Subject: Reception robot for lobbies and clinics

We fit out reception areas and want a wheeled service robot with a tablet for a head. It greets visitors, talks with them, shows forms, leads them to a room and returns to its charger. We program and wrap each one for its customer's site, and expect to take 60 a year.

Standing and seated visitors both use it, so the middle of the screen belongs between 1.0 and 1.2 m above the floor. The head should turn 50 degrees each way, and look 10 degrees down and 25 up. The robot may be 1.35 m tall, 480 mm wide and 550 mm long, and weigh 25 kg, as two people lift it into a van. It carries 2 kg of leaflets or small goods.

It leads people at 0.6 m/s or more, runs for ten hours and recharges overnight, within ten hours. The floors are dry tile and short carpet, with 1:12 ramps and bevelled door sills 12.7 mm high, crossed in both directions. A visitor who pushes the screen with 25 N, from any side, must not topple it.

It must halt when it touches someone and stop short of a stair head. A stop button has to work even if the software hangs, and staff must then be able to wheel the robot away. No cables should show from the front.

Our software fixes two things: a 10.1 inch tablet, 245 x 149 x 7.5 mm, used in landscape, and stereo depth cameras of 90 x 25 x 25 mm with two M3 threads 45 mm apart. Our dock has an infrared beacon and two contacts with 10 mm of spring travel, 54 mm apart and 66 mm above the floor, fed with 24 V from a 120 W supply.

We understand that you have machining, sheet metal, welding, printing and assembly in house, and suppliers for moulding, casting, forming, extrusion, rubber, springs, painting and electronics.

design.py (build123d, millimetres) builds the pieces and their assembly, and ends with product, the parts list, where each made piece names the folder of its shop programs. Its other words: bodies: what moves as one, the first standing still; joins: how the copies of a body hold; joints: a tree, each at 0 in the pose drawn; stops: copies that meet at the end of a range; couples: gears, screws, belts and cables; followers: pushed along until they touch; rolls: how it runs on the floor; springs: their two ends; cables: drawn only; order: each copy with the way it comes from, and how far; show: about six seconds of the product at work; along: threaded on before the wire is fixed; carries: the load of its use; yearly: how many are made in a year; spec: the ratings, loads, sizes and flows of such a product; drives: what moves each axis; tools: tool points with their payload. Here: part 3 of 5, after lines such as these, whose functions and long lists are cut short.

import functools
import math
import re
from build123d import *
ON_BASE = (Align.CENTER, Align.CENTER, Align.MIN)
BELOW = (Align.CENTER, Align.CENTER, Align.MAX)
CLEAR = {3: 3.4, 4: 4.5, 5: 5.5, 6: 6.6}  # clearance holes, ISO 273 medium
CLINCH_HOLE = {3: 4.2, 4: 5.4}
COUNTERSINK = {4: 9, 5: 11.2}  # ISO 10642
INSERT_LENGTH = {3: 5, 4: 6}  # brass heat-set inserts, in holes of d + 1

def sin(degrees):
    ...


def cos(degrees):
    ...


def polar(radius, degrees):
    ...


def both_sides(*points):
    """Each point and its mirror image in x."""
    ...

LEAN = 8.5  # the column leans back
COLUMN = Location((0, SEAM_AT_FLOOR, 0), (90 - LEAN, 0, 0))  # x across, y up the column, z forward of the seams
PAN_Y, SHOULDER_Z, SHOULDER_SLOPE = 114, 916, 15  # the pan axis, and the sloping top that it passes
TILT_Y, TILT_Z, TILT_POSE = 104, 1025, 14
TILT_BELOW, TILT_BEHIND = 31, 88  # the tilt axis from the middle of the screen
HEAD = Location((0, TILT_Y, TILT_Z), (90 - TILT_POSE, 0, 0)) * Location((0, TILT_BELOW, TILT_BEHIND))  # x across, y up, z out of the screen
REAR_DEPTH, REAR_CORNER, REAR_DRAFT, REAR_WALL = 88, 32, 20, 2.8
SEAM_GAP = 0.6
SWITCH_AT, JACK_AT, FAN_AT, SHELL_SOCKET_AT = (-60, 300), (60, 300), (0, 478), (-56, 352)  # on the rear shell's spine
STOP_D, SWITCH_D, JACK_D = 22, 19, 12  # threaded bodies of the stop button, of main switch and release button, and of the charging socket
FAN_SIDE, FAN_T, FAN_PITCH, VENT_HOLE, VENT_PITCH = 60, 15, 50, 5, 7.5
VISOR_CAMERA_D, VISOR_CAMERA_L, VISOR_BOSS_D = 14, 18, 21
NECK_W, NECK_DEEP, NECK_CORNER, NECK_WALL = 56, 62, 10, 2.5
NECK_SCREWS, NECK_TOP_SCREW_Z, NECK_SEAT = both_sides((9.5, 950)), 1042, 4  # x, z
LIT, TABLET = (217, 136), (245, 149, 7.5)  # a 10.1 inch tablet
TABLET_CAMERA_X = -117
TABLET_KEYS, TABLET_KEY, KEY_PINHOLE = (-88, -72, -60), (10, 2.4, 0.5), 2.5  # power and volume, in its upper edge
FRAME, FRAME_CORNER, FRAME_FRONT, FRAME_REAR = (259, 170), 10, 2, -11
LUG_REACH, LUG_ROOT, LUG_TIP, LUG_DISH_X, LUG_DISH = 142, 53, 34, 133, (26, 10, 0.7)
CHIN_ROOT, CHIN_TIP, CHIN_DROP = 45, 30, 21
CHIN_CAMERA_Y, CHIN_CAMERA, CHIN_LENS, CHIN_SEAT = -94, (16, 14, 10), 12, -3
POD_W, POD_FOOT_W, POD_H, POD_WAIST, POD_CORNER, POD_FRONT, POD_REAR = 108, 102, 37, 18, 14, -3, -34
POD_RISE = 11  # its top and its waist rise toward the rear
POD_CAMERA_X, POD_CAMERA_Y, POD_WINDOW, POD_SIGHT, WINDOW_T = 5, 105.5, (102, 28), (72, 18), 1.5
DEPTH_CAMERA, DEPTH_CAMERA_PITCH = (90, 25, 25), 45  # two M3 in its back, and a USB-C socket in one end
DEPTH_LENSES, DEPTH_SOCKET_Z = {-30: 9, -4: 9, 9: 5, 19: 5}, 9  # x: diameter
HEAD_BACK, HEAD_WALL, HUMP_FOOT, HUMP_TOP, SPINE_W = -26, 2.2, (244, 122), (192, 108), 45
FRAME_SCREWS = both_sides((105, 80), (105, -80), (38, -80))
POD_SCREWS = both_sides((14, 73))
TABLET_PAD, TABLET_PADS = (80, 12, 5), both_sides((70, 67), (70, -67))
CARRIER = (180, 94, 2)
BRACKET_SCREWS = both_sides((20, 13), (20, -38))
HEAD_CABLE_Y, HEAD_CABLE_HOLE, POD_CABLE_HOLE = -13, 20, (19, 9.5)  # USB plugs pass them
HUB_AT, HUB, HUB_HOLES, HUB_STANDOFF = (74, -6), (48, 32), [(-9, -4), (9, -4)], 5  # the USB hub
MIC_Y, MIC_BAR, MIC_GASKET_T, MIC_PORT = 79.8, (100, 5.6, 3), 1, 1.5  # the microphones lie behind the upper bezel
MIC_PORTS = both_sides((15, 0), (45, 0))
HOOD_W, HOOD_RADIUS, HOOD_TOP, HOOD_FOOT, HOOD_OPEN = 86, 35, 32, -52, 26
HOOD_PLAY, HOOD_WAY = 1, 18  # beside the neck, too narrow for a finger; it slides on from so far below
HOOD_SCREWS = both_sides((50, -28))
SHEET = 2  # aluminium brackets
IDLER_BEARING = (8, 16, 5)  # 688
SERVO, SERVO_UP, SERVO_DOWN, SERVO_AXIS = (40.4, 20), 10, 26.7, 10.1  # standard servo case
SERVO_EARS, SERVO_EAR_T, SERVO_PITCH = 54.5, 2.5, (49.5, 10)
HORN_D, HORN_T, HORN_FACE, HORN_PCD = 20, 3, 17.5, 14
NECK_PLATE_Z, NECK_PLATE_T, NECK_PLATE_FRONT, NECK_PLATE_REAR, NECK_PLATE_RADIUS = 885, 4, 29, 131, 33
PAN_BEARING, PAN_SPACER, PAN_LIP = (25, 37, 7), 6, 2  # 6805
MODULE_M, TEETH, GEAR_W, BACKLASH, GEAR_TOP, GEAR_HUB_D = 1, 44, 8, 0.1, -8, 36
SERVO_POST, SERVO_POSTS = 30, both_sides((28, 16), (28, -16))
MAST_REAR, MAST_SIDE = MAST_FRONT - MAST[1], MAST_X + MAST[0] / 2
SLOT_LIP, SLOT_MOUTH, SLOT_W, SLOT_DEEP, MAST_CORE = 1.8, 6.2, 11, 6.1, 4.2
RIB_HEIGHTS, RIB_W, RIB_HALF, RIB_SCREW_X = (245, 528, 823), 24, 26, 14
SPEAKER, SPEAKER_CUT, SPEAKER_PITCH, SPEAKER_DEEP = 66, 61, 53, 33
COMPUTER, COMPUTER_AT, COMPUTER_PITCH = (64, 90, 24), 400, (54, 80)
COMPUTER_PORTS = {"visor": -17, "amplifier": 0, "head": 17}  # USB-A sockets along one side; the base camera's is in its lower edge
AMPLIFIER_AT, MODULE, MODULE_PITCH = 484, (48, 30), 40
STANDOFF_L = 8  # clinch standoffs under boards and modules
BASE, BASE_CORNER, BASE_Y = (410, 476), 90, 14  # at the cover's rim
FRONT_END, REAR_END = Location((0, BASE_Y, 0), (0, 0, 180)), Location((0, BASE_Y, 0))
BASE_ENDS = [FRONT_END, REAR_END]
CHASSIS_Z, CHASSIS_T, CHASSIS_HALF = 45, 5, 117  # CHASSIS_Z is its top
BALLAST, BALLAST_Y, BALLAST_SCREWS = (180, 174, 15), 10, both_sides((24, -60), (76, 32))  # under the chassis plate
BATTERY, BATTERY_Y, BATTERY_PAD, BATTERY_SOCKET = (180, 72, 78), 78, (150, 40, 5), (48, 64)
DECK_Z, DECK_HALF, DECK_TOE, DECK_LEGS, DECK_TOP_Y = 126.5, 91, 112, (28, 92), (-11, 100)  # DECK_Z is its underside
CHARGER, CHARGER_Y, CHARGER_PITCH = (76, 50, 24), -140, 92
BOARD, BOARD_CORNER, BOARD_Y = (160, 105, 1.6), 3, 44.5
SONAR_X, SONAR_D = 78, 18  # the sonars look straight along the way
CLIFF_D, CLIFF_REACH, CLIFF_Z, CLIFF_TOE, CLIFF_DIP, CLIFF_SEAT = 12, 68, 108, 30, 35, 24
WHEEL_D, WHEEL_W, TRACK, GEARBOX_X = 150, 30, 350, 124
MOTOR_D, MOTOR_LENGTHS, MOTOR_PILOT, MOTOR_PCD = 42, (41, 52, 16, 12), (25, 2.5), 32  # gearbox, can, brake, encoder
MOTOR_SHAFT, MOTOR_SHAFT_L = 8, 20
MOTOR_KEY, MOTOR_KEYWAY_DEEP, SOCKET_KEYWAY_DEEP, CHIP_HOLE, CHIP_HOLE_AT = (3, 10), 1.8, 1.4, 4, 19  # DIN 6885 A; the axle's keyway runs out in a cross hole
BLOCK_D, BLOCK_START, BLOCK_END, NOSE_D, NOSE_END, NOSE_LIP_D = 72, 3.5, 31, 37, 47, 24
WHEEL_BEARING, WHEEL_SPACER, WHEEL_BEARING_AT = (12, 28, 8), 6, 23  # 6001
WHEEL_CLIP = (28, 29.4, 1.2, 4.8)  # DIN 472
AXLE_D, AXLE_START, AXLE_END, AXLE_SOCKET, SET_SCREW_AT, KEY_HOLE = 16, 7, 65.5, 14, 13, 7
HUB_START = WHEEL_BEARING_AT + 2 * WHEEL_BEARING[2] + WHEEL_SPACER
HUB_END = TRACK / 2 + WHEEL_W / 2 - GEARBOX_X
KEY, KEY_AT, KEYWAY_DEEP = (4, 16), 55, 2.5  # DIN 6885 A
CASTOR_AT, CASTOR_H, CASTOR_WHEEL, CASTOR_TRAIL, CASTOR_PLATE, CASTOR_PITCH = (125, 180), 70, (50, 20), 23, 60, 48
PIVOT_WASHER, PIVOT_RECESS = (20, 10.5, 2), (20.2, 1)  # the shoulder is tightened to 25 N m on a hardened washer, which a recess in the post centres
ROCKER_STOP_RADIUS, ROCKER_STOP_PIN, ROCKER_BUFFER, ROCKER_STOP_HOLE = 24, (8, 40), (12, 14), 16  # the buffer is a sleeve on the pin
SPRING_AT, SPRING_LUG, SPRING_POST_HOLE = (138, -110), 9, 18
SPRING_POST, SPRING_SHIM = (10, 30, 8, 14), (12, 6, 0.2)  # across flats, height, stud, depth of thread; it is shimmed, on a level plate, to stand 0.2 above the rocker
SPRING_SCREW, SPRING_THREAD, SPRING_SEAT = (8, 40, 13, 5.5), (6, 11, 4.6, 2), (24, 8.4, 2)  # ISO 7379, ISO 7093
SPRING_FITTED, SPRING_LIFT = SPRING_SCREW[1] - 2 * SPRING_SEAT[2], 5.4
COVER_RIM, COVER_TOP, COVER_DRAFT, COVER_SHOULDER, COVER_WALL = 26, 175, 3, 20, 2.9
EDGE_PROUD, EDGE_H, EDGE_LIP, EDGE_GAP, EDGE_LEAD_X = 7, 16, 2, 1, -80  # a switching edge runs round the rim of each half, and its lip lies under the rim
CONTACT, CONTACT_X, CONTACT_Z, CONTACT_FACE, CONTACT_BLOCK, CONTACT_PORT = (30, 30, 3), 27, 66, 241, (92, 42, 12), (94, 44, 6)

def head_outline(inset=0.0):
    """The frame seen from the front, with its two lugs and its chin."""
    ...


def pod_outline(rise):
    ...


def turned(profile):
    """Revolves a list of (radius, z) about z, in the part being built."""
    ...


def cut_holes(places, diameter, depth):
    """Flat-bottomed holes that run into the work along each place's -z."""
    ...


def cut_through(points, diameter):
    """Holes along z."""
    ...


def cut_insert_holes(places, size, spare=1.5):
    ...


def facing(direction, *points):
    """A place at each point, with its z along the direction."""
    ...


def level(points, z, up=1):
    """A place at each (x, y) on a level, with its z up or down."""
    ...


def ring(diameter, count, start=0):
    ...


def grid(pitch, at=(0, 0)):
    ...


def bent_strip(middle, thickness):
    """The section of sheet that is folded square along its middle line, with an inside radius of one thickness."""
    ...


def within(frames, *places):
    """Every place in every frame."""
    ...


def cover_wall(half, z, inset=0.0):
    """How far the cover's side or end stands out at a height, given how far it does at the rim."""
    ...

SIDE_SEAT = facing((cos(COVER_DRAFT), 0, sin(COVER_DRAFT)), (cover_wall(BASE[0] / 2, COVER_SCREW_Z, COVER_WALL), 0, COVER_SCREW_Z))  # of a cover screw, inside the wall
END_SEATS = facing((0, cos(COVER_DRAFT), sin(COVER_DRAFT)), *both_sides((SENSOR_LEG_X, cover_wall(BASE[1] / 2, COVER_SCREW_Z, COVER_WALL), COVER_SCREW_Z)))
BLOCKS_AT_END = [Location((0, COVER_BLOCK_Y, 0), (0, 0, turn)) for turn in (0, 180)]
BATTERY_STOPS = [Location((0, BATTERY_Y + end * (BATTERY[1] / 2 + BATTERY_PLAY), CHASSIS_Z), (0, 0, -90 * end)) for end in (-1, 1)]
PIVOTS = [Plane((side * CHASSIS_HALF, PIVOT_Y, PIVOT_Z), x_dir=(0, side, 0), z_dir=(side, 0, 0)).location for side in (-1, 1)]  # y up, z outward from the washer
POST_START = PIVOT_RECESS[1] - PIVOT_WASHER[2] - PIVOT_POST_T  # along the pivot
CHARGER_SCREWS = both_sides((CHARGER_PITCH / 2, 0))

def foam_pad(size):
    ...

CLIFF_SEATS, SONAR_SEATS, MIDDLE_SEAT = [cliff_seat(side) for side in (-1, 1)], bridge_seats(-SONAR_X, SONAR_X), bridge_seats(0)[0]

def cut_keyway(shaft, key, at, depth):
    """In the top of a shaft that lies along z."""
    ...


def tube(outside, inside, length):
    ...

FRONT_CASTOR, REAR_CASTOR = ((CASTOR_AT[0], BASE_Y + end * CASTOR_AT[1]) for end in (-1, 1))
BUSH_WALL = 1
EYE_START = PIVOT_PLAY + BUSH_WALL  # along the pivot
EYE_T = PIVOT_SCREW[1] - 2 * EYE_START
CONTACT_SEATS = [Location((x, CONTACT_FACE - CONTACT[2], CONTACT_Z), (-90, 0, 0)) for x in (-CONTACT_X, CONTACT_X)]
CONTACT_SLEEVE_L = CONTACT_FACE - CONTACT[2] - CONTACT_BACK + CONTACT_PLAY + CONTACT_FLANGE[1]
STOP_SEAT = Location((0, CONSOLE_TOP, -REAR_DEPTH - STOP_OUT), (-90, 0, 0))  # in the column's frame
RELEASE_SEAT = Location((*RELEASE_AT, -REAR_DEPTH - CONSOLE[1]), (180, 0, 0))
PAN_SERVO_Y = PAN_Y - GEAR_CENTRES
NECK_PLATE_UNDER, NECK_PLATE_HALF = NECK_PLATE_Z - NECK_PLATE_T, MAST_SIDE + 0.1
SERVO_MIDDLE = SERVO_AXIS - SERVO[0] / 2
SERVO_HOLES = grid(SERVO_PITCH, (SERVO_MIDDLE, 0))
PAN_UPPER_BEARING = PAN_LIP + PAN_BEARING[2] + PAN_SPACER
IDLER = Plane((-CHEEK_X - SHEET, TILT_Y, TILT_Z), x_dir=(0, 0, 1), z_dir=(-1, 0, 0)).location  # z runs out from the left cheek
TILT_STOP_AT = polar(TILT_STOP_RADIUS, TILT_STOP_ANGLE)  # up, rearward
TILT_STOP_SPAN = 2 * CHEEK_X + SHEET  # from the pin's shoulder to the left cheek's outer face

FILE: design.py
# ======== Head


def make_head_frame():
    with BuildPart() as frame:
        with BuildSketch(Plane.XY.offset(FRAME_REAR)):
            add(head_outline())
        extrude(amount=FRAME_FRONT - FRAME_REAR)
        fillet(frame.edges().group_by(Axis.Z)[-1], 2.5)
        with BuildSketch():  # the tablet's pocket, and room for its plugs in the lugs
            RectangleRounded(TABLET[0] + 1, TABLET[1] + 1, 8)
            RectangleRounded(2 * LUG_REACH - 6, LUG_TIP - 6, 3)
        extrude(amount=FRAME_REAR, mode=Mode.SUBTRACT)
        for z, margin in ((-0.5, 2), (FRAME_FRONT + 0.5, 6)):  # the window opens toward the viewer
            with BuildSketch(Plane.XY.offset(z)):
                RectangleRounded(LIT[0] + margin, LIT[1] + margin, margin / 2 + 0.5)
        loft(mode=Mode.SUBTRACT)
        cut_through([(TABLET_CAMERA_X, 0)], 6)
        with BuildSketch():  # room for the tablet's keys, and the pocket of the microphones
            with Locations(*[(x, TABLET[1] / 2) for x in TABLET_KEYS]):
                Rectangle(TABLET_KEY[0] + 4, 4)
            with Locations((0, MIC_Y)):
                RectangleRounded(MIC_BAR[0] + 0.6, MIC_BAR[1] + 0.6, 1)
        extrude(amount=FRAME_REAR, mode=Mode.SUBTRACT)
        cut_holes(facing((0, 1, 0), *[(x, FRAME[1] / 2, -TABLET[2] / 2) for x in TABLET_KEYS]), KEY_PINHOLE, (FRAME[1] - TABLET[1]) / 2)  # staff reach the keys with a pin
        cut_through([(x, y + MIC_Y) for x, y in MIC_PORTS], MIC_PORT)
        with BuildSketch(Plane.XY.offset(FRAME_FRONT)):
            with Locations(*both_sides((LUG_DISH_X, 0))):
                SlotOverall(*LUG_DISH[:2], rotation=90)
        extrude(amount=-LUG_DISH[2], mode=Mode.SUBTRACT)
        with Locations((0, CHIN_CAMERA_Y, CHIN_SEAT)):
            Box(CHIN_CAMERA[0] + 0.6, CHIN_CAMERA[1] + 0.6, 20, align=BELOW, mode=Mode.SUBTRACT)
        with Locations((0, CHIN_CAMERA_Y, FRAME_FRONT)):
            CounterSinkHole(CHIN_LENS / 2 + 0.2, CHIN_LENS / 2 + 2, counter_sink_angle=100)
        cut_insert_holes(level(FRAME_SCREWS, FRAME_REAR, -1), 3, 2.5)
    return frame.part


HEAD_PLATE = FRAME_REAR - HEAD_WALL
POD_CABLE_Z, POD_CABLE_SLOT = -18.5, RectangleRounded(*POD_CABLE_HOLE, 2)


def cut_pod_cable_hole():
    extrude(Plane((0, FRAME[1] / 2, POD_CABLE_Z), x_dir=(1, 0, 0), z_dir=(0, 1, 0)) * POD_CABLE_SLOT, amount=4, both=True, mode=Mode.SUBTRACT)


def make_head_back():
    """A flat lid with a hump for carrier and hub, and a spine that leads the cables to pod and chin."""
    top, foot = FRAME[1] / 2, -FRAME[1] / 2
    with BuildPart() as back:
        with BuildSketch(Plane.XY.offset(HEAD_PLATE)):
            add(head_outline())
        extrude(amount=HEAD_WALL)
        fillet(back.edges().group_by(Axis.Z)[0], 1.5)
        for inset, mode in ((0, Mode.ADD), (HEAD_WALL, Mode.SUBTRACT)):
            for z, (w, h), corner in ((HEAD_PLATE + inset, HUMP_FOOT, 14), (HEAD_BACK + inset, HUMP_TOP, 20)):
                with BuildSketch(Plane.XY.offset(z)):
                    RectangleRounded(w - 2 * inset, h - 2 * inset, corner - inset)
            loft(mode=mode)
            with BuildSketch(Plane.XY.offset(FRAME_REAR - 0.1 + inset)) as spine:
                right = [(CHIN_TIP / 2 - 1.5, foot - CHIN_DROP + 2), (SPINE_W / 2 - 2, foot), (SPINE_W / 2, top)]
                Polygon(*right, *[(-x, y) for x, y in right[::-1]], align=None)
                fillet(spine.vertices().group_by(Axis.Y)[0], 4)
                if inset:
                    offset(amount=-inset, kind=Kind.INTERSECTION)
            extrude(amount=HEAD_BACK - FRAME_REAR + 0.1, mode=mode)
        with Locations(*level(POD_SCREWS, HEAD_BACK)):
            Cylinder(4.2, 9, align=ON_BASE)
        cut_insert_holes(level(POD_SCREWS, HEAD_BACK, -1), 3)
        cut_pod_cable_hole()
        cut_through(FRAME_SCREWS, 4)  # wide, for the scatter of two printed pieces
        cut_through(HOOD_SCREWS, CLEAR[3])
        cut_through(BRACKET_SCREWS, CLEAR[4])
        cut_through([(0, HEAD_CABLE_Y)], HEAD_CABLE_HOLE)
    return back.part


def hub_holes():
    return [(HUB_AT[0] + x, HUB_AT[1] + y) for x, y in HUB_HOLES]


def make_head_carrier():
    with BuildPart() as carrier:
        with BuildSketch():
            RectangleRounded(*CARRIER[:2], 12)
        extrude(amount=CARRIER[2])
        cut_through(BRACKET_SCREWS, CLEAR[4])
        cut_through(hub_holes() + HOOD_SCREWS, CLINCH_HOLE[3])
        cut_through([(0, HEAD_CABLE_Y)], HEAD_CABLE_HOLE + 4)  # the cables bear on the nylon back, not on this edge
    return carrier.part


def make_microphone_gasket():
    """Seals each microphone to its own port."""
    with BuildPart() as gasket:
        with BuildSketch():
            RectangleRounded(*MIC_BAR[:2], 1)
        extrude(amount=MIC_GASKET_T)
        cut_through(MIC_PORTS, MIC_PORT + 0.5)
    return gasket.part


def make_tablet_pad():
    return foam_pad(TABLET_PAD)


POD_FLOOR = POD_REAR + 2.5
POD_TAB = 3


def pod_camera_screws(z):
    return level([(POD_CAMERA_X + side * DEPTH_CAMERA_PITCH / 2, POD_CAMERA_Y) for side in (-1, 1)], z, -1)


def make_camera_pod():
    with BuildPart() as pod:
        for depth, rise in ((POD_REAR, POD_RISE), (POD_FRONT, 0)):
            with BuildSketch(Plane.XY.offset(depth)):
                add(pod_outline(rise))
        loft(ruled=True)
        for end, radius in ((0, 4), (-1, 1.8)):
            fillet([e for e in pod.edges().group_by(Axis.Z)[end] if e.center().Y > FRAME[1] / 2 + 1], radius)
        with BuildSketch(Plane.XY.offset(HEAD_BACK)):  # the tab that is screwed to the head's spine
            with Locations((0, FRAME[1] / 2 - 8)):
                RectangleRounded(SPINE_W, 22, 5)
        extrude(amount=-POD_TAB)
        with BuildSketch(Plane.XY.offset(POD_FLOOR)):  # the camera lies to one side, and its angled plug beside it
            with Locations((0, POD_CAMERA_Y)):
                SlotOverall(DEPTH_CAMERA[0] + 2 * POD_CAMERA_X + 0.6, DEPTH_CAMERA[1] + 0.6)
        extrude(amount=POD_FRONT - POD_FLOOR, mode=Mode.SUBTRACT)
        with Locations((0, FRAME[1] / 2 + HEAD_WALL, POD_FLOOR + 2)):
            Box(DEPTH_CAMERA[0] + 3, 14, DEPTH_CAMERA[2] - 5, align=(Align.CENTER, Align.MIN, Align.MIN), mode=Mode.SUBTRACT)
        with BuildSketch(Plane.XY.offset(POD_FRONT)):
            with Locations((0, POD_CAMERA_Y)):
                SlotOverall(POD_WINDOW[0] + 0.5, POD_WINDOW[1] + 0.5)
        extrude(amount=-WINDOW_T, mode=Mode.SUBTRACT)
        cut_pod_cable_hole()
        cut_holes(pod_camera_screws(POD_REAR) + level(POD_SCREWS, HEAD_BACK - POD_TAB, -1), CLEAR[3], POD_TAB)
    return pod.part


def make_pod_window():
    with BuildPart() as window:
        with BuildSketch():
            SlotOverall(*POD_WINDOW)
            SlotOverall(*POD_SIGHT, mode=Mode.SUBTRACT)
        extrude(amount=WINDOW_T)
    return window.part


def make_hinge_cover():
    """A hood over the tilt bracket and its stop, open below only as wide as the neck."""
    axis = Vector(-TILT_BELOW, -TILT_BEHIND)
    with BuildPart() as hood:
        for inset, mode in ((0, Mode.ADD), (HEAD_WALL, Mode.SUBTRACT)):
            with BuildPart(mode=mode) as body:
                with BuildSketch(Plane.YZ):
                    with BuildLine():
                        upper, lower = (axis + Vector(polar(HOOD_RADIUS - inset, a)) for a in (-25, 168))
                        Polyline(lower, (HOOD_FOOT + inset, HEAD_BACK + inset), (HOOD_TOP - inset, HEAD_BACK + inset), upper)
                        ThreePointArc(upper, axis + Vector(0, inset - HOOD_RADIUS), lower)
                    make_face()
                extrude(amount=HOOD_W / 2 - inset, both=True)
                fillet([e for side in (0, -1) for e in body.edges().group_by(Axis.X)[side] if e.center().Z < HEAD_BACK - 1], 4 - inset)
        with BuildSketch(Plane.YZ):
            Polygon(axis, (HOOD_FOOT + 8, HEAD_BACK + 1), (-100, HEAD_BACK + 1), (-100, -150), axis + Vector(polar(60, HOOD_OPEN - 90)), align=None)
        extrude(amount=NECK_W / 2 + HOOD_PLAY, both=True, mode=Mode.SUBTRACT)
        with BuildSketch(Plane.XY.offset(HEAD_BACK)):
            with Locations((0, HOOD_SCREWS[0][1])):
                SlotCenterToCenter(2 * HOOD_SCREWS[1][0], 12)
                Rectangle(HOOD_W - HEAD_WALL, 20, mode=Mode.SUBTRACT)
        extrude(amount=-POD_TAB)
        cut_through(HOOD_SCREWS, CLEAR[3])
    return hood.part

# ======== Standard parts

SCREW_HEADS = {"ISO4762": {4: (7, 4, 3), 5: (8.5, 5, 4)},  # head's diameter and height, key
               "ISO7380": {3: (5.7, 1.65, 2), 4: (7.6, 2.2, 2.5), 5: (9.5, 2.75, 3), 6: (10.5, 3.3, 4)},
               "ISO10642": {4: (COUNTERSINK[4], 2.48, 2.5), 5: (COUNTERSINK[5], 3.1, 3)}, "ISO4026": {4: (4, 0, 2)}}
CLINCH_BODY = {3: (6.3, 1.5), 4: (7.9, 2)}
LOCK_NUTS = {3: (5.5, 2.4, 4), 4: (7, 3.2, 5)}  # across flats, height of the hexagon, height
WASHERS, LARGE_WASHER = {5: (10, 5.3, 1)}, (15, 5.3, 1)


def make_screw(standard, d, length):
    head, height, key = SCREW_HEADS[standard][d]
    top = height if standard in ("ISO4762", "ISO7380") else 0
    rim = {"ISO4762": [(d / 2, 0), (head / 2, 0), (head / 2, 0.9 * top), (0.45 * head, top)], "ISO7380": [(d / 2, 0), (head / 2, 0)],
           "ISO10642": [(d / 2, -height), (head / 2, 0)], "ISO4026": [(d / 2, 0)]}[standard]
    with BuildPart() as screw:
        with BuildSketch(Plane.XZ):
            with BuildLine():
                Polyline((0, top), (0, -length), (0.38 * d, -length), (d / 2, 0.12 * d - length), *rim)
                if standard == "ISO7380":
                    Line(rim[-1], (head / 2, 0.15 * top))
                    ThreePointArc((head / 2, 0.15 * top), (0.38 * head, 0.68 * top), (0.25 * head, top))
                Line((0.25 * head, top) if standard == "ISO7380" else rim[-1], (0, top))
            make_face()
        revolve(axis=Axis.Z)
        with BuildSketch(Plane.XY.offset(top)):
            RegularPolygon(key / 2, 6, major_radius=False)
        extrude(amount=-0.45 * d, mode=Mode.SUBTRACT)
    return screw.part


def make_nut(d, flats, height):
    with BuildPart() as nut:
        with BuildSketch():
            RegularPolygon(flats / 2, 6, major_radius=False)
            Circle(d / 2, mode=Mode.SUBTRACT)
        extrude(amount=height)
    return nut.part


def make_lock_nut(d):
    flats, hexagon, height = LOCK_NUTS[d]
    with BuildPart() as nut:
        add(make_nut(d, flats, hexagon))
        turned([(d / 2, hexagon), (0.47 * flats, hexagon), (0.4 * flats, height), (d / 2, height)])
    return nut.part


def make_clinch_nut(d):
    (body, height), shank = CLINCH_BODY[d], CLINCH_HOLE[d] / 2
    with BuildPart() as nut:
        turned([(d / 2, -0.9), (shank, -0.9), (shank, 0), (body / 2, 0), (body / 2, height), (d / 2, height)])
    return nut.part


def make_insert(d):
    with BuildPart() as insert:
        turned([(d / 2, 0), (d / 2 + 0.5, 0), (d / 2 + 0.5, -INSERT_LENGTH[d]), (d / 2, -INSERT_LENGTH[d])])
    return insert.part


def make_dowel(d, length):
    r = d / 2
    with BuildPart() as dowel:
        turned([(0, 0), (r - d / 10, 0), (r, d / 10), (r, length - d / 10), (r - d / 10, length), (0, length)])
    return dowel.part


@functools.cache
def standard_part(code):
    """A fastener by its catalogue name."""
    family, size = code.split()
    sizes = [int(n) for n in re.findall(r"\d+", size)]
    if family in SCREW_HEADS:
        return make_screw(family, *sizes)
    return {"CLINCH": make_clinch_nut, "INSERT": make_insert, "ISO10511": make_lock_nut, "ISO7089": lambda d: tube(*WASHERS[d]),
            "STANDOFF": lambda d: tube(CLINCH_HOLE[d], *sizes)}[family](sizes[0])


RING_SPLIT = {WHEEL_BEARING: 17.1, PAN_BEARING: 28.8, IDLER_BEARING: 10.6}  # outside of the inner ring


def make_inner_ring(bearing):
    return tube(RING_SPLIT[bearing], bearing[0], bearing[2])


def make_outer_ring(bearing):
    """With its balls, and its seals, which lie a little below its faces."""
    inner, outer, width = RING_SPLIT[bearing] / 2 + 0.05, bearing[1] / 2, bearing[2]
    face = [(inner, 0.2), (inner + 1.2, 0.2), (inner + 1.2, 0), (outer - 0.3, 0), (outer, 0.3)]
    with BuildPart() as race:
        turned(face + [(r, width - z) for r, z in face[::-1]])
    return race.part


def make_circlip(clip):
    """Sprung into its groove, with its two lugs at -y."""
    seat, groove, thickness, lug = clip
    way = math.copysign(1, seat - groove)
    radius = lambda reach: groove / 2 + way * reach
    with BuildPart() as circlip:
        with BuildSketch():
            for reach, sweep in ((0.6 * lug, 340), (lug, 20)):
                for side in (-1, 1):
                    band = [Edge.make_three_point_arc(*[polar(radius(r), side * (10 + min(sweep, 170) * k / 2) - 90) for k in range(3)]) for r in (0, reach)]
                    add(Face(Wire(band + [Edge.make_line(band[0] @ end, band[1] @ end) for end in (0, 1)])))
            with Locations(*[polar(radius(lug / 2), side * 20 - 90) for side in (-1, 1)]):
                Circle(1, mode=Mode.SUBTRACT)
        extrude(amount=thickness, dir=(0, 0, 1))
    return circlip.part


SLOT_NUT, SLOT_NUT_RIB, SLOT_NUT_END, SLOT_NUT_BALL = (13, 10, 3.1), (5.8, 1.3), 4.5, 3


def make_slot_nut():
    """For slot 6 of profile 20; the slot runs along x. A sprung ball bears on the slot's floor, and keeps the nut where it is put."""
    long, wide, thick = SLOT_NUT
    with BuildPart() as nut:
        with Locations((long / 2 - SLOT_NUT_END, 0, 0)):
            Box(long, wide, thick, align=BELOW)
            chamfer(nut.edges().filter_by(Axis.X).group_by(Axis.Z)[0], 1)
            Box(long, *SLOT_NUT_RIB, align=ON_BASE)
        with Locations((long - SLOT_NUT_END - SLOT_NUT_BALL, 0, SLOT_LIP - SLOT_DEEP + SLOT_NUT_BALL / 2)):
            Sphere(SLOT_NUT_BALL / 2)
        cut_through([(0, 0)], 5)
    return nut.part


def make_flanged_bush(sizes):
    """Its flange seats on z = 0."""
    bore, outside, length, flange = (size * share for size, share in zip(sizes, (0.5, 0.5, 1, 0.5)))
    with BuildPart() as bush:
        turned([(bore + 0.01, BUSH_WALL - length), (outside - 0.2, BUSH_WALL - length), (outside, BUSH_WALL - length + 0.6), (outside, 0), (flange, 0), (flange, BUSH_WALL),
                (bore + 0.6, BUSH_WALL), (bore + 0.01, BUSH_WALL - 0.6)])
    return bush.part


def make_shoulder_screw(body, tail):
    """Its shoulder, ground to h8, seats on z = 0."""
    (d, length, head, height), (thread, reach, neck, relief) = body, tail
    with BuildPart() as screw:
        turned([(0, -reach), (thread / 2 - 1, -reach), (thread / 2, 1 - reach), (thread / 2, -relief), (neck / 2, -relief), (neck / 2, 0), (d / 2 - 0.01, 0), (d / 2 - 0.01, length),
                (head / 2, length), (head / 2, length + height - 1), (head / 2 - 1, length + height), (0, length + height)])
        with BuildSketch(Plane.XY.offset(length + height)):
            RegularPolygon(d / 4, 6, major_radius=False)
        extrude(amount=-0.6 * height, mode=Mode.SUBTRACT)
    return screw.part


def make_spring_post():
    (flats, height, stud, tapped), thread = SPRING_POST, SPRING_THREAD[0]
    with BuildPart() as post:
        with BuildSketch():
            RegularPolygon(flats / 2, 6, major_radius=False)
        extrude(amount=height)
        Cylinder(thread / 2, stud, align=BELOW)
        cut_holes(level([(0, 0)], height), thread, tapped)
    return post.part


RING_TERMINAL_HOLE = 4.3  # hole in the ring
RING_TERMINAL_B = 8  # ring's outer diameter
RING_TERMINAL_T = 0.75  # ring thickness
RING_TERMINAL_F = 7  # from the stud's axis to the sleeve
RING_TERMINAL_H = 10  # sleeve length
RING_TERMINAL_BARREL = 3.3  # barrel's outer diameter; its bore is BARREL - 2 T
RING_TERMINAL_BARRELL = 4.8  # barrel length
RING_TERMINAL_SLEEVE = 4.3  # sleeve diameter before crimping


def make_ring_terminal_terminal():
    with BuildPart() as terminal:
        with BuildSketch():
            Circle(RING_TERMINAL_B / 2)
            with Locations((RING_TERMINAL_F / 2 - 0.1, 0)):
                Rectangle(RING_TERMINAL_F - 0.2, 0.85 * RING_TERMINAL_BARREL)  # the neck, which runs into the barrel
            Circle(RING_TERMINAL_HOLE / 2, mode=Mode.SUBTRACT)
        extrude(amount=RING_TERMINAL_T)
        with BuildSketch(Plane.YZ.offset(RING_TERMINAL_F - 0.8)):
            with Locations((0, RING_TERMINAL_BARREL / 2)):
                Circle(RING_TERMINAL_BARREL / 2)
                Circle(RING_TERMINAL_BARREL / 2 - RING_TERMINAL_T, mode=Mode.SUBTRACT)
        extrude(amount=RING_TERMINAL_BARRELL)
    return terminal.part


def make_ring_terminal_sleeve():
    with BuildPart() as sleeve:
        with BuildSketch(Plane.YZ.offset(RING_TERMINAL_F)):
            with Locations((0, RING_TERMINAL_BARREL / 2)):
                Circle(RING_TERMINAL_SLEEVE / 2)
                Circle(RING_TERMINAL_BARREL / 2 + 0.03, mode=Mode.SUBTRACT)
        extrude(amount=RING_TERMINAL_H)
        fillet(sleeve.edges().filter_by(GeomType.CIRCLE).group_by(Axis.X)[-1].sort_by(SortBy.RADIUS)[-1], 0.2)
    return sleeve.part


USB_A, USB_C = (12, 4.5, 10), (8.3, 2.4, 6.5)  # a plug's shell, as far as it goes in
SOCKET_GRIP = 0.04  # the socket's springs are drawn as a mouth that is so much too low
USB_A_GRIP, USB_C_GRIP, ANGLED_GRIP = (16, 8, 28), (12, 6.4, 22), (12, 7, 8)


def make_usb_plug(shell, grip):
    """Its grip stands on the socket's mouth, on z = 0; the lead of an angled one leaves along y."""
    with BuildPart() as plug:
        Box(*shell, align=BELOW)
        with BuildSketch():
            RectangleRounded(*grip[:2], 1.5)
        extrude(amount=grip[2])
    return plug.part


def cut_sockets(places, shell):
    with Locations(*places):
        Box(shell[0], shell[1] - SOCKET_GRIP, shell[2], align=BELOW, mode=Mode.SUBTRACT)


def mouth(at, way, across):
    """A socket's mouth, with z outward and x along its width."""
    return Plane(at, x_dir=across, z_dir=way).location


def make_key(side, length):
    with BuildPart() as key:
        with BuildSketch():
            SlotOverall(length, side)
        extrude(amount=side)
    return key.part


def make_servo_post():
    with BuildPart() as post:
        with BuildSketch():
            RegularPolygon(3.5, 6, major_radius=False, rotation=30)
        extrude(amount=SERVO_POST)
        cut_holes(level([(0, 0)], 0, -1) + level([(0, 0)], SERVO_POST), 4, 10)
    return post.part


TIE_MOUNT, TIE_STRAP, LANE_LOOP, LEAD_LOOP = (12.5, 12.5, 3), (2.5, 1), (5.2, 15.6), (11, 8.6)


def make_cable_tie(loop):
    """On its self-adhesive mount; the cables run along y."""
    wide, thick = TIE_STRAP
    with BuildPart() as tie:
        Box(*TIE_MOUNT, align=ON_BASE)
        with BuildSketch(Plane.XZ):
            with Locations((0, TIE_MOUNT[2] + thick + loop[1] / 2 - 0.1)):
                RectangleRounded(loop[0] + 2 * thick, loop[1] + 2 * thick, 2 + thick)
                RectangleRounded(*loop, 2, mode=Mode.SUBTRACT)
        extrude(amount=wide / 2, both=True)
    return tie.part


# ======== Bought units: their insides are not drawn

MOTOR_TAPPED = 8


def make_gearmotor_case():
    gearbox, can, brake, encoder = MOTOR_LENGTHS
    r, rear = MOTOR_D / 2, -sum(MOTOR_LENGTHS)
    with BuildPart() as case:
        turned([(0, rear), (r - 3, rear), (r - 2, rear + 1), (r - 2, rear + encoder), (r - 0.3, rear + encoder), (r - 0.3, -gearbox), (r, -gearbox), (r, -0.5), (r - 0.5, 0),
                (MOTOR_PILOT[0] / 2, 0), (MOTOR_PILOT[0] / 2, MOTOR_PILOT[1]), (0, MOTOR_PILOT[1])])
        cut_holes(level([(0, 0)], MOTOR_PILOT[1]), MOTOR_SHAFT + 0.1, 12.6)
        cut_holes(level(ring(MOTOR_PCD, 4), 0), 4, MOTOR_TAPPED)
        with Locations((0, r - 4, rear + encoder / 2)):  # six-pole socket for motor and encoder
            Box(16, 8, 6)
        with Locations((0, r - 3, rear + encoder + brake / 2)):  # two-pole socket for the brake
            Box(8, 8, 6)
    return case.part


def make_gearmotor_shaft():
    r = MOTOR_SHAFT / 2
    with BuildPart() as shaft:
        turned([(0, -10), (r, -10), (r, MOTOR_SHAFT_L - 0.5), (r - 0.5, MOTOR_SHAFT_L), (0, MOTOR_SHAFT_L)])
        cut_keyway(MOTOR_SHAFT, MOTOR_KEY, SET_SCREW_AT, MOTOR_KEYWAY_DEEP)
    return shaft.part


TREAD = 12


def make_wheel_rim():
    """Dished toward the robot, with a keyed bore to DIN 6885."""
    bore, rim, inner = WHEEL_BEARING[0] / 2, WHEEL_D / 2 - TREAD, HUB_END - WHEEL_W
    with BuildPart() as wheel:
        turned([(bore, HUB_START), (8.5, HUB_START), (8.5, NOSE_END + 3), (16, NOSE_END + 3), (16, NOSE_END + 8), (rim - 4, NOSE_END + 8), (rim - 4, inner), (rim, inner),
                (rim, HUB_END), (rim - 4, HUB_END), (rim - 4, HUB_END - 6), (16, HUB_END - 6), (14, HUB_END), (bore, HUB_END)])
        with Locations((0, 0, HUB_START)):
            Box(KEY[0], bore + 1.8, WHEEL_W, align=(Align.CENTER, Align.MIN, Align.MIN), mode=Mode.SUBTRACT)
        cut_through(ring(76, 6), 26)
    return wheel.part


def make_wheel_tyre():
    with BuildPart() as tyre:
        turned([(WHEEL_D / 2 - TREAD, HUB_END - WHEEL_W), (WHEEL_D / 2, HUB_END - WHEEL_W), (WHEEL_D / 2, HUB_END), (WHEEL_D / 2 - TREAD, HUB_END)])
        fillet(tyre.edges().filter_by(GeomType.CIRCLE).group_by(SortBy.RADIUS)[-1], 6)
    return tyre.part


CASTOR_SHEET, CASTOR_RACE, CASTOR_HUB, CASTOR_BOLT = 2, (40, 8), 25, 6
CASTOR_AXLE = Location((-CASTOR_TRAIL, 0, CASTOR_WHEEL[0] / 2 - CASTOR_H), (90, 0, 0))


def make_castor_plate():
    t, (race, height) = CASTOR_SHEET, CASTOR_RACE
    floor = -2 * t - height - 0.2
    with BuildPart() as plate:
        with BuildSketch():
            RectangleRounded(CASTOR_PLATE, CASTOR_PLATE, 5)
        extrude(amount=-t)
        cut_through(grid((CASTOR_PITCH, CASTOR_PITCH)), 6.2)
        turned([(0, -t), (0.36 * race, -t), (0.46 * race, -t - 0.45 * height), (4, -t - 0.45 * height), (4, floor), (5.8, floor), (3.6, floor - 1.8), (0, floor - 1.8)])
    return plate.part


def make_castor_fork():
    t, (race, height) = CASTOR_SHEET, CASTOR_RACE
    top, axle = -t - height, Vector(CASTOR_AXLE.position.X, CASTOR_AXLE.position.Z)
    with BuildPart() as fork:
        with BuildSketch(Plane.YZ):
            leg = (CASTOR_HUB + t) / 2
            add(bent_strip([(-leg, -CASTOR_H), (-leg, top - t / 2), (leg, top - t / 2), (leg, -CASTOR_H)], t))
        extrude(amount=race, both=True)
        with BuildSketch(Plane.XZ):
            with BuildLine():
                rear, front = (axle + Vector(polar(8, a)) for a in (175, -50))
                Polyline(rear, (-race / 2, top), (race / 2, top), (race / 2, top - height), front)
                ThreePointArc(front, axle - Vector(0, 8), rear)
            make_face()
        extrude(amount=race, both=True, mode=Mode.INTERSECT)
        with Locations((0, 0, top)):
            Cone(race / 2, 0.46 * race, height / 2, align=ON_BASE)
        cut_holes(level([(0, 0)], 0), 8.2, 2 * height)
        with Locations(CASTOR_AXLE):
            Cylinder(CASTOR_BOLT / 2, CASTOR_HUB + 2 * t)
        for side in (-1, 1):
            with BuildSketch(Plane(CASTOR_AXLE).offset(side * (CASTOR_HUB / 2 + t))):
                RegularPolygon(4.8, 6, major_radius=False)
            extrude(amount=side * 4)
    return fork.part


def make_castor_wheel():
    (d, w), hub = CASTOR_WHEEL, CASTOR_HUB / 2 - 0.2
    right = [(CASTOR_BOLT / 2 + 0.1, hub), (7.4, hub), (7.4, 4), (16.5, 4), (16.5, w / 2), (d / 2, w / 2)]
    with BuildPart() as wheel:
        turned(right + [(r, -z) for r, z in right[::-1]])
        fillet(wheel.edges().filter_by(GeomType.CIRCLE).group_by(SortBy.RADIUS)[-1], 3.2)
    return wheel.part


SERVO_SOCKETS = [mouth((x, 0, 4 - SERVO_DOWN), (way, 0, 0), (0, 1, 0)) for x, way in ((SERVO_AXIS, 1), (SERVO_AXIS - SERVO[0], -1))]  # keyed, three poles, one in each end


def make_servo_case():
    with BuildPart() as case:
        with BuildSketch(Plane.XY.offset(-SERVO_DOWN)):
            with Locations((SERVO_MIDDLE, 0)):
                RectangleRounded(*SERVO, 1)
        extrude(amount=SERVO_DOWN + SERVO_UP)
        with BuildSketch():
            with Locations((SERVO_MIDDLE, 0)):
                RectangleRounded(SERVO_EARS, SERVO[1], 1.6)
        extrude(amount=SERVO_EAR_T)
        cut_through(SERVO_HOLES, 4.4)
        with Locations((0, 0, SERVO_UP)):
            Cylinder(6.5, 1.6, align=ON_BASE)
        cut_holes(level([(0, 0)], SERVO_UP + 1.6), 6, 3)
        cut_sockets(SERVO_SOCKETS, (8, 4, 5))
    return case.part


def make_servo_output():
    """The splined shaft with its aluminium disc horn."""
    under = HORN_FACE - HORN_T
    with BuildPart() as output:
        turned([(0, SERVO_UP - 1.3), (2.95, SERVO_UP - 1.3), (2.95, SERVO_UP + 2), (4.5, SERVO_UP + 2), (4.5, under), (HORN_D / 2, under), (HORN_D / 2, HORN_FACE),
                (2.9, HORN_FACE), (2.9, HORN_FACE - 1), (0, HORN_FACE - 1)])
        cut_through(ring(HORN_PCD, 4), 3)
    return output.part


SOCKET_DEEP = 6


def make_battery():
    with BuildPart() as pack:
        with BuildSketch():
            RectangleRounded(*BATTERY[:2], 5)
        extrude(amount=BATTERY[2])
        with Locations((BATTERY_SOCKET[0], BATTERY[1] / 2, BATTERY_SOCKET[1])):  # XT30 socket
            Box(5.4, 2 * SOCKET_DEEP, 10.4, mode=Mode.SUBTRACT)
    return pack.part


CHARGER_EAR = (16, 2)


def make_charger():
    """In an aluminium case with two ears; its three sockets face up."""
    with BuildPart() as charger:
        with BuildSketch():
            RectangleRounded(*CHARGER[:2], 3)
        extrude(amount=CHARGER[2])
        with BuildSketch():
            SlotCenterToCenter(CHARGER_PITCH, CHARGER_EAR[0])
        extrude(amount=CHARGER_EAR[1])
        cut_through(CHARGER_SCREWS, CLEAR[4])
        cut_sockets(level(CHARGER_SOCKETS.values(), CHARGER[2]), (8, 6, SOCKET_DEEP))
    return charger.part


CHARGER_SOCKETS = {"charger in": (-28, 16), "thermistor": (-14, 16), "charger out": (28, 16)}
SHELL_SOCKET, SHELL_PLUG, SHELL_PLUG_IN = (22, 26, 14), (19, 16, 11), 9


def make_shell_socket():
    """On its self-adhesive base; it opens along y."""
    with BuildPart() as socket:
        Box(*SHELL_SOCKET, align=ON_BASE)
        with Locations((0, SHELL_SOCKET[1] / 2, SHELL_SOCKET[2] / 2)):
            Box(SHELL_PLUG[0], 2 * SHELL_PLUG_IN, SHELL_PLUG[2], mode=Mode.SUBTRACT)
    return socket.part


def make_shell_plug():
    with BuildPart() as plug:
        with Locations((0, SHELL_SOCKET[1] / 2 - SHELL_PLUG_IN, SHELL_SOCKET[2] / 2)):
            Box(SHELL_PLUG[0], SHELL_PLUG_IN + SHELL_PLUG[1], SHELL_PLUG[2], align=(Align.CENTER, Align.MIN, Align.CENTER))
    return plug.part


USB_HOUSING = {USB_A: (14, 7, 13), USB_C: (9.5, 4.4, 7.5)}
JST_HOUSING, JST_MOUTH = (10, 5, 7), (8, 3.4, 5)


def edge_socket(x, y, way, housing):
    """The mouth of a socket that lies on a board's edge."""
    return mouth((x, y, BOARD[2] + housing[1] / 2), (*way, 0), (way[1], -way[0], 0))


def circuit_module(size, holes, parts, *sockets):
    """A bought board, the block that its parts fill, and its sockets: each kind with its mouths, its housing and its opening."""
    with BuildPart() as module:
        with BuildSketch():
            RectangleRounded(*size, 2)
        extrude(amount=BOARD[2])
        cut_through(holes, 3.2)
        with Locations((0, 0, BOARD[2])):
            Box(*parts, align=ON_BASE)
        for mouths, housing, opening in sockets:
            with Locations(*mouths):
                Box(*housing, align=BELOW)
            cut_sockets(mouths, opening)
    return module.part


MODULE_PARTS, COMPUTER_PARTS, HUB_PARTS = (30, 26, 5), (46, 86, 13), (10, 10, 4)
AMPLIFIER_USB = edge_socket(-MODULE[0] / 2, 9, (-1, 0), USB_HOUSING[USB_C])
AMPLIFIER_SOCKETS = [edge_socket(*at, JST_HOUSING) for at in ((-MODULE[0] / 2, -9, (-1, 0)), (6, MODULE[1] / 2, (0, 1)), (-6, MODULE[1] / 2, (0, 1)))]  # supply, two loudspeakers
COMPUTER_USB = {**{name: edge_socket(-COMPUTER[0] / 2, y, (-1, 0), USB_HOUSING[USB_A]) for name, y in COMPUTER_PORTS.items()},
                "base": edge_socket(10, -COMPUTER[1] / 2, (0, -1), USB_HOUSING[USB_A])}
COMPUTER_SUPPLY = edge_socket(-12, -COMPUTER[1] / 2, (0, -1), JST_HOUSING)
HUB_POD, HUB_TABLET = (edge_socket(x, HUB[1] / 2, (0, 1), USB_HOUSING[shell]) for x, shell in ((-8, USB_A), (10, USB_C)))  # the tablet's is the charging port
HUB_UPSTREAM = edge_socket(-HUB[0] / 2, -10, (-1, 0), USB_HOUSING[USB_C])
HUB_SOCKETS = {name: edge_socket(*at, JST_HOUSING) for name, at in (("supply", (-HUB[0] / 2, 4, (-1, 0))), ("microphones", (-5, -HUB[1] / 2, (0, -1))), ("chin", (8, -HUB[1] / 2, (0, -1))))}
MODULE_HOLES = both_sides((MODULE_PITCH / 2, 0))


def make_amplifier():
    return circuit_module(MODULE, MODULE_HOLES, MODULE_PARTS, ([AMPLIFIER_USB], USB_HOUSING[USB_C], USB_C), (AMPLIFIER_SOCKETS, JST_HOUSING, JST_MOUTH))


def make_usb_hub():
    return circuit_module(HUB, HUB_HOLES, HUB_PARTS, ([HUB_POD], USB_HOUSING[USB_A], USB_A), ([HUB_UPSTREAM, HUB_TABLET], USB_HOUSING[USB_C], USB_C), (HUB_SOCKETS.values(), JST_HOUSING, JST_MOUTH))


def make_microphone_array():
    """A strip that hears through four holes in its front, on z = 0."""
    with BuildPart() as array:
        Box(*MIC_BAR, align=BELOW)
        cut_holes(level(MIC_PORTS, 0), 1, 1)
    return array.part


def make_computer():
    with BuildPart() as computer:
        add(circuit_module(COMPUTER[:2], grid(COMPUTER_PITCH), COMPUTER_PARTS, (COMPUTER_USB.values(), USB_HOUSING[USB_A], USB_A), ([COMPUTER_SUPPLY], JST_HOUSING, JST_MOUTH)))
        with Locations((0, 0, BOARD[2] + COMPUTER_PARTS[2])):  # the fins of its heat sink
            with GridLocations(5.5, 0, 9, 1):
                Box(2, 60, COMPUTER[2] - BOARD[2] - COMPUTER_PARTS[2], align=ON_BASE)
    return computer.part


SPEAKER_TAB = (25.5, 21)  # its solder tags: from the axis, behind the flange


def make_speaker():
    cone, magnet, basket = SPEAKER_CUT / 2 - 1.5, 22.5, -19
    with BuildPart() as speaker:
        with BuildSketch():
            RectangleRounded(SPEAKER_PITCH + 7.2, SPEAKER_PITCH + 7.2, 3.6)
            Circle(SPEAKER / 2)
            Circle(cone, mode=Mode.SUBTRACT)
        extrude(amount=0.8)
        turned([(0, -SPEAKER_DEEP), (magnet, -SPEAKER_DEEP), (magnet, basket), (magnet + 3, basket), (cone + 0.9, 0), (cone + 0.9, 2), (cone - 3, 2), (10, -14), (6, -11.5), (0, -10.5)])
        with Locations((0, -SPEAKER_TAB[0], -SPEAKER_TAB[1])):
            Box(16, 5, 3, align=ON_BASE)
        cut_through(grid((SPEAKER_PITCH, SPEAKER_PITCH)), 3.6)
    return speaker.part


def make_fan():
    """The air leaves toward -z."""
    with BuildPart() as fan:
        with BuildSketch():
            RectangleRounded(FAN_SIDE, FAN_SIDE, 4)
            Circle(FAN_SIDE / 2 - 1.5, mode=Mode.SUBTRACT)
            Circle(14.5)
        extrude(amount=FAN_T)
        with PolarLocations(21.5, 3, -90), Locations((0, 0, 1.2)):
            Box(16, 3.8, 2.4)
        with PolarLocations(20, 7), Locations(Location((0, 0, 8.5), (35, 0, 0))):
            Box(13, 15, 1)
        cut_through(grid((FAN_PITCH, FAN_PITCH)), 4.3)
    return fan.part


STOP_COLLAR, STOP_HEAD, STOP_RISE, STOP_TRAVEL, STOP_BARREL, STOP_DEEP = (29.5, 11), (30, 19), 39, 5, 13, 47


def make_stop_body():
    with BuildPart() as body:
        turned([(0, -STOP_BARREL), (STOP_D / 2, -STOP_BARREL), (STOP_D / 2, 0), (STOP_COLLAR[0] / 2, 0), (STOP_COLLAR[0] / 2, STOP_COLLAR[1]), (0, STOP_COLLAR[1])])
        fillet(body.edges().group_by(Axis.Z)[-1], 1.2)
        cut_holes(level([(0, 0)], STOP_COLLAR[1]), 18.3, STOP_TRAVEL + 4)
    return body.part


def make_stop_head():
    (d, height), foot = STOP_HEAD, STOP_COLLAR[1] - 4
    with BuildPart() as head:
        turned([(0, foot), (9, foot), (9, STOP_RISE - height), (d / 2, STOP_RISE - height), (d / 2, STOP_RISE), (0, STOP_RISE)])
        fillet(head.edges().group_by(Axis.Z)[-1], height / 2)
    return head.part


def make_stop_contacts():
    with BuildPart() as contacts:
        with BuildSketch(Plane.XY.offset(-STOP_BARREL)):
            RectangleRounded(STOP_COLLAR[0], STOP_COLLAR[0], 2)
        extrude(amount=-6)
        with Locations((0, 0, -STOP_BARREL - 6)), GridLocations(10, 0, 3, 1):
            Box(9.5, 38, STOP_DEEP - STOP_BARREL - 6, align=BELOW)
    return contacts.part


SWITCH_THREAD, SWITCH_DEEP, SWITCH_LUGS, JACK_THREAD, JACK_DEEP = 16, 30, 4.75, 14, 18.5
STOP_NUT, SWITCH_NUT, JACK_NUT = 6, 3, 4.3  # heights


def make_push_switch():
    r = SWITCH_D / 2
    with BuildPart() as switch:
        turned([(0, -SWITCH_DEEP), (r - 1, -SWITCH_DEEP), (r - 1, -SWITCH_THREAD), (r, -SWITCH_THREAD), (r, 0), (11, 0), (11, 1.2), (10.2, 2), (7.4, 2), (7.4, 1), (7.2, 1), (7.2, 2.3), (0, 2.3)])
        with Locations(*both_sides((SWITCH_LUGS, 0, -SWITCH_DEEP))):
            Box(0.5, 2.8, 7, align=BELOW)
    return switch.part


def make_charging_socket():
    r = JACK_D / 2
    with BuildPart() as socket:
        turned([(0, -JACK_THREAD), (r, -JACK_THREAD), (r, 0), (6.9, 0), (6.9, 1.5), (6.4, 2), (3.15, 2), (3.15, -8), (1.2, -8), (1.2, 1), (0, 1)])
        with Locations((0, 0, -JACK_THREAD), (0, -4, -JACK_THREAD)):
            Box(2.2, 0.4, JACK_DEEP - JACK_THREAD, align=BELOW)
    return socket.part


SONAR_NOSE, SONAR_TAIL, SONAR_FLATS, CLIFF_NOSE, CLIFF_TAIL, CLIFF_FLATS, SENSOR_NUT = 24, 15, 24, 10, 30, 17, 4


def barrel_sensor(d, nose, tail, flats):
    """A threaded barrel that looks along z; its hexagon seats on z = 0."""
    with BuildPart() as sensor:
        turned([(0, -tail), (d / 2, -tail), (d / 2, nose), (d / 2 - 2, nose), (d / 2 - 2, nose - 1), (0, nose - 1)])
        add(make_nut(d, flats, SENSOR_NUT))
    return sensor.part


def make_sonar():
    return barrel_sensor(SONAR_D, SONAR_NOSE, SONAR_TAIL, SONAR_FLATS)


def make_cliff_sensor():
    return barrel_sensor(CLIFF_D, CLIFF_NOSE, CLIFF_TAIL, CLIFF_FLATS)


def make_safety_edge(end):
    """Bonded round the rim of the front (-1) or rear (1) cover. Two conductors in its rubber meet when it is pressed."""
    rim, start = BASE[0] / 2, end * (SEAM_GAP / 2 + EDGE_GAP)
    skin, far = lambda z: cover_wall(rim, z), BASE_Y + end * BASE[1] / 2
    top, foot = COVER_RIM + EDGE_H, COVER_RIM - EDGE_LIP
    with BuildPart() as edge:
        with BuildLine(Plane.XY.offset(COVER_RIM)) as way:
            FilletPolyline((rim, start), (rim, far), (-rim, far), (-rim, start), radius=BASE_CORNER)
        with BuildSketch(Plane.XZ.offset(-start)) as profile:
            Polygon((rim - COVER_WALL, foot), (rim + EDGE_PROUD, foot), (rim + EDGE_PROUD, top), (skin(top), top), (rim, COVER_RIM), (rim - COVER_WALL, COVER_RIM), align=None)
            fillet(profile.vertices().group_by(Axis.X)[-1], EDGE_PROUD - 1)
        sweep(path=way.line)
    return edge.part


DEPTH_SOCKET = mouth((-DEPTH_CAMERA[0] / 2, 0, DEPTH_SOCKET_Z), (-1, 0, 0), (0, 0, -1))


def make_depth_camera():
    with BuildPart() as camera:
        with BuildSketch():
            SlotOverall(*DEPTH_CAMERA[:2])
        extrude(amount=DEPTH_CAMERA[2])
        for x, diameter in DEPTH_LENSES.items():  # two imagers, projector, colour camera
            cut_holes(level([(x, 0)], DEPTH_CAMERA[2]), diameter, 1)
        cut_holes(level(both_sides((DEPTH_CAMERA_PITCH / 2, 0)), 0, -1), 3, 5)
        cut_sockets([DEPTH_SOCKET], USB_C)
    return camera.part


BEACON = (56, 16, 24)


def make_beacon_receiver():
    """Three eyes between blinds find the dock's infrared beams."""
    with BuildPart() as receiver:
        with BuildSketch():
            RectangleRounded(*BEACON[:2], 3)
        extrude(amount=BEACON[2])
        cut_holes(level([(x, 0) for x in (-14, 0, 14)], BEACON[2]), 7, 5)
        cut_holes(level(both_sides((DEPTH_CAMERA_PITCH / 2, 0)), 0, -1), 3, 6)
    return receiver.part


def make_chin_camera():
    with BuildPart() as camera:
        Box(*CHIN_CAMERA, align=BELOW)
        turned([(0, 0), (CHIN_LENS / 2, 0), (CHIN_LENS / 2, 3.5), (CHIN_LENS / 2 - 2, 3.5), (CHIN_LENS / 2 - 3, 2.5), (0, 2.5)])
    return camera.part


def make_visor_camera():
    r = VISOR_CAMERA_D / 2
    with BuildPart() as camera:
        turned([(0, -VISOR_CAMERA_L), (r, -VISOR_CAMERA_L), (r, 0), (r - 2, 0), (r - 3, -1), (0, -1)])
    return camera.part


GLASS = 0.7
TABLET_SOCKET = mouth((TABLET[0] / 2, 0, -TABLET[2] / 2), (1, 0, 0), (0, -1, 0))


def make_tablet():
    with BuildPart() as tablet:
        with BuildSketch():
            RectangleRounded(*TABLET[:2], 8)
        extrude(amount=-TABLET[2])
        Box(LIT[0] + 2.4, LIT[1] + 2.4, GLASS, align=BELOW, mode=Mode.SUBTRACT)
        cut_holes(level([(TABLET_CAMERA_X, 0)], 0), 3, GLASS)
        cut_sockets([TABLET_SOCKET], USB_C)
        with Locations(*[mouth((x, TABLET[1] / 2, -TABLET[2] / 2), (0, 1, 0), (1, 0, 0)) for x in TABLET_KEYS]):
            Box(*TABLET_KEY, align=ON_BASE)
    return tablet.part


def make_display():
    with BuildPart() as display:
        Box(*LIT, GLASS, align=BELOW)
    return display.part


# ======== Where everything stands

LEFT, RIGHT, AHEAD, BEHIND, UP, DOWN = (-1, 0, 0), (1, 0, 0), (0, -1, 0), (0, 1, 0), (0, 0, 1), (0, 0, -1)
UP_COLUMN, OFF_CHEST, OFF_SPINE = (0, sin(LEAN), cos(LEAN)), (0, -cos(LEAN), sin(LEAN)), (0, cos(LEAN), -sin(LEAN))
OFF_SCREEN, INTO_SCREEN = (0, -cos(TILT_POSE), sin(TILT_POSE)), (0, cos(TILT_POSE), -sin(TILT_POSE))
AXIS, CHASSIS_UNDER = [(0, 0)], CHASSIS_Z - CHASSIS_T


def along(*heights, up=1):
    return [at for z in heights for at in level(AXIS, z, up)]


def behind_masts(height):
    """Its z points away from the masts' rear faces."""
    return COLUMN * Location((0, height, MAST_REAR), (0, 180, 0))


def in_end_slots(points, depth, up):
    return [at * Rot(0, 0, 90) for at in within(COLUMN, level(points, depth, up))]


def on_spine(points, proud=0.0):
    return within(COLUMN, level(points, -REAR_DEPTH - proud, -1))


WORLD = [Location()]
DRIVES = [Plane((side * GEARBOX_X, 0, WHEEL_D / 2), x_dir=(0, side, 0), z_dir=(side, 0, 0)).location for side in (-1, 1)]
DECK, CHARGER_AT = Location((0, 0, CHASSIS_Z)), Location((0, CHARGER_Y, CHASSIS_Z))
CASTORS = [Location((x, y, CASTOR_H), (0, 0, -90)) for x, y in both_sides(FRONT_CASTOR, REAR_CASTOR)]
LOW_CAMERA, SONARS, CLIFFS = FRONT_END * MIDDLE_SEAT, within(BASE_ENDS, SONAR_SEATS), within(BASE_ENDS, CLIFF_SEATS)
BOARD_AT = Location((0, BOARD_Y, DECK_Z + STANDOFF_L))
COVER_BLOCKS, CONTACTS = within(BASE_ENDS, BLOCKS_AT_END), within(REAR_END, CONTACT_SEATS)
TERMINALS = [mouth((side * CONTACT_X, BASE_Y + CONTACT_FACE - CONTACT[2] - CONTACT_SLEEVE_L, CONTACT_Z), AHEAD, (-side, 0, 0)) for side in (-1, 1)]
SPRING_SEATS = level(both_sides(SPRING_AT), CHASSIS_Z + SPRING_SHIM[2] + SPRING_POST[1])
COVER_SEATS = within(COVER_BLOCKS, SIDE_SEAT) + within(BASE_ENDS, END_SEATS)
STOP, RELEASE, SHELL_JOINT = COLUMN * STOP_SEAT, COLUMN * RELEASE_SEAT, COLUMN * Location((*SHELL_SOCKET_AT, REAR_WALL - REAR_DEPTH))
RIBS, TRAY = [behind_masts(s) for s in RIB_HEIGHTS], behind_masts(0)

PAN, PAN_SERVO = Location((0, PAN_Y, NECK_PLATE_Z)), Location((0, PAN_SERVO_Y, NECK_PLATE_UNDER - SERVO_POST), (0, 0, 90))
PINION = PAN_SERVO * Rot(0, 0, 180 / TEETH)
POST_POINTS = [(x, y + PAN_SERVO_Y) for x, y in SERVO_POSTS]
TILT_STOP = IDLER * Location((*TILT_STOP_AT, -TILT_STOP_SPAN))  # the pin's shoulder
HEAD_CARRIER = HEAD * Location((0, 0, HEAD_BACK + HEAD_WALL))
USB_HUB, POD_CAMERA = HEAD_CARRIER * Location((*HUB_AT, HUB_STANDOFF)), HEAD * Location((POD_CAMERA_X, POD_CAMERA_Y, POD_FLOOR))
COMPUTER_ON_TRAY, AMPLIFIER = (TRAY * Location((0, height, STANDOFF_L)) for height in (COMPUTER_AT, AMPLIFIER_AT))
WHEEL_BEARINGS = within(DRIVES, along(HUB_START - WHEEL_BEARING[2], WHEEL_BEARING_AT))
PAN_BEARINGS = within(PAN, along(PAN_LIP, PAN_UPPER_BEARING))
NECK_SEATS = lambda lower, upper: facing(BEHIND, *[(x, lower, z) for x, z in NECK_SCREWS], (0, upper, NECK_TOP_SCREW_Z))

PLACES = {
    # Chassis and drives
    "Chassis plate": along(CHASSIS_UNDER), "Ballast plate": along(CHASSIS_UNDER - BALLAST[2]),
    "Bearing block": DRIVES, "Motor flange": DRIVES, "Wheel axle": DRIVES, "Gearmotor case": DRIVES, "Gearmotor shaft": DRIVES, "Wheel rim": DRIVES, "Wheel tyre": DRIVES,
    "Wheel bearing inner ring": WHEEL_BEARINGS, "Wheel bearing outer ring": WHEEL_BEARINGS,
    "Wheel spacer": within(DRIVES, along(WHEEL_BEARING_AT + WHEEL_BEARING[2])),
    "Wheel circlip": within(DRIVES, along(WHEEL_BEARING_AT - WHEEL_CLIP[2])),
    "Wheel key": within(DRIVES, [Plane((0, WHEEL_BEARING[0] / 2 - KEYWAY_DEEP, KEY_AT), x_dir=UP, z_dir=BEHIND).location]),
    "Gearmotor key": within(DRIVES, [Plane((0, MOTOR_SHAFT / 2 - MOTOR_KEYWAY_DEEP, SET_SCREW_AT), x_dir=UP, z_dir=BEHIND).location]),
    "Wheel washer": within(DRIVES, along(HUB_END)),
    # Rockers and castors
    "Left rocker": WORLD, "Right rocker": WORLD, "Pivot post": within(PIVOTS, along(POST_START)), "Pivot eye": within(PIVOTS, along(EYE_START)),
    "Pivot bush": within(PIVOTS, along(EYE_START, up=-1), along(EYE_START + EYE_T)), "Pivot screw, thread lock": PIVOTS, "Pivot washer": within(PIVOTS, along(-PIVOT_WASHER[2])),
    "Rocker stop pin": within(PIVOTS, level([(0, ROCKER_STOP_RADIUS)], POST_START)), "Rocker buffer": within(PIVOTS, level([(0, ROCKER_STOP_RADIUS)], 0)),
    "Spring post shim": level(both_sides(SPRING_AT), CHASSIS_Z), "Spring post, thread lock": within(SPRING_SEATS, along(-SPRING_POST[1])), "Spring screw, thread lock": SPRING_SEATS,
    "Spring seat": SPRING_SEATS, "Rocker spring": within(SPRING_SEATS, along(SPRING_SEAT[2])), "Spring washer": within(SPRING_SEATS, along(SPRING_SEAT[2] + SPRING_FITTED)),
    "Castor bracket": level(both_sides((CASTOR_AT[0], 0)), 0),
    "Castor plate": CASTORS, "Castor fork": CASTORS, "Castor wheel": within(CASTORS, [CASTOR_AXLE]),
    # Battery, controller and sensors
    "Battery": level([(0, BATTERY_Y)], CHASSIS_Z), "Battery stop": BATTERY_STOPS, "Charger": [CHARGER_AT],
    "Battery pad": level([(0, BATTERY_Y)], DECK_Z - BATTERY_PAD[2]), "Electronics deck": [DECK], "Controller board": [BOARD_AT],
    "Battery lead tie": [Location((DECK_HALF + SHEET, sum(DECK_LEGS) / 2, CHASSIS_Z + BATTERY_SOCKET[1]), (0, 90, 0))],
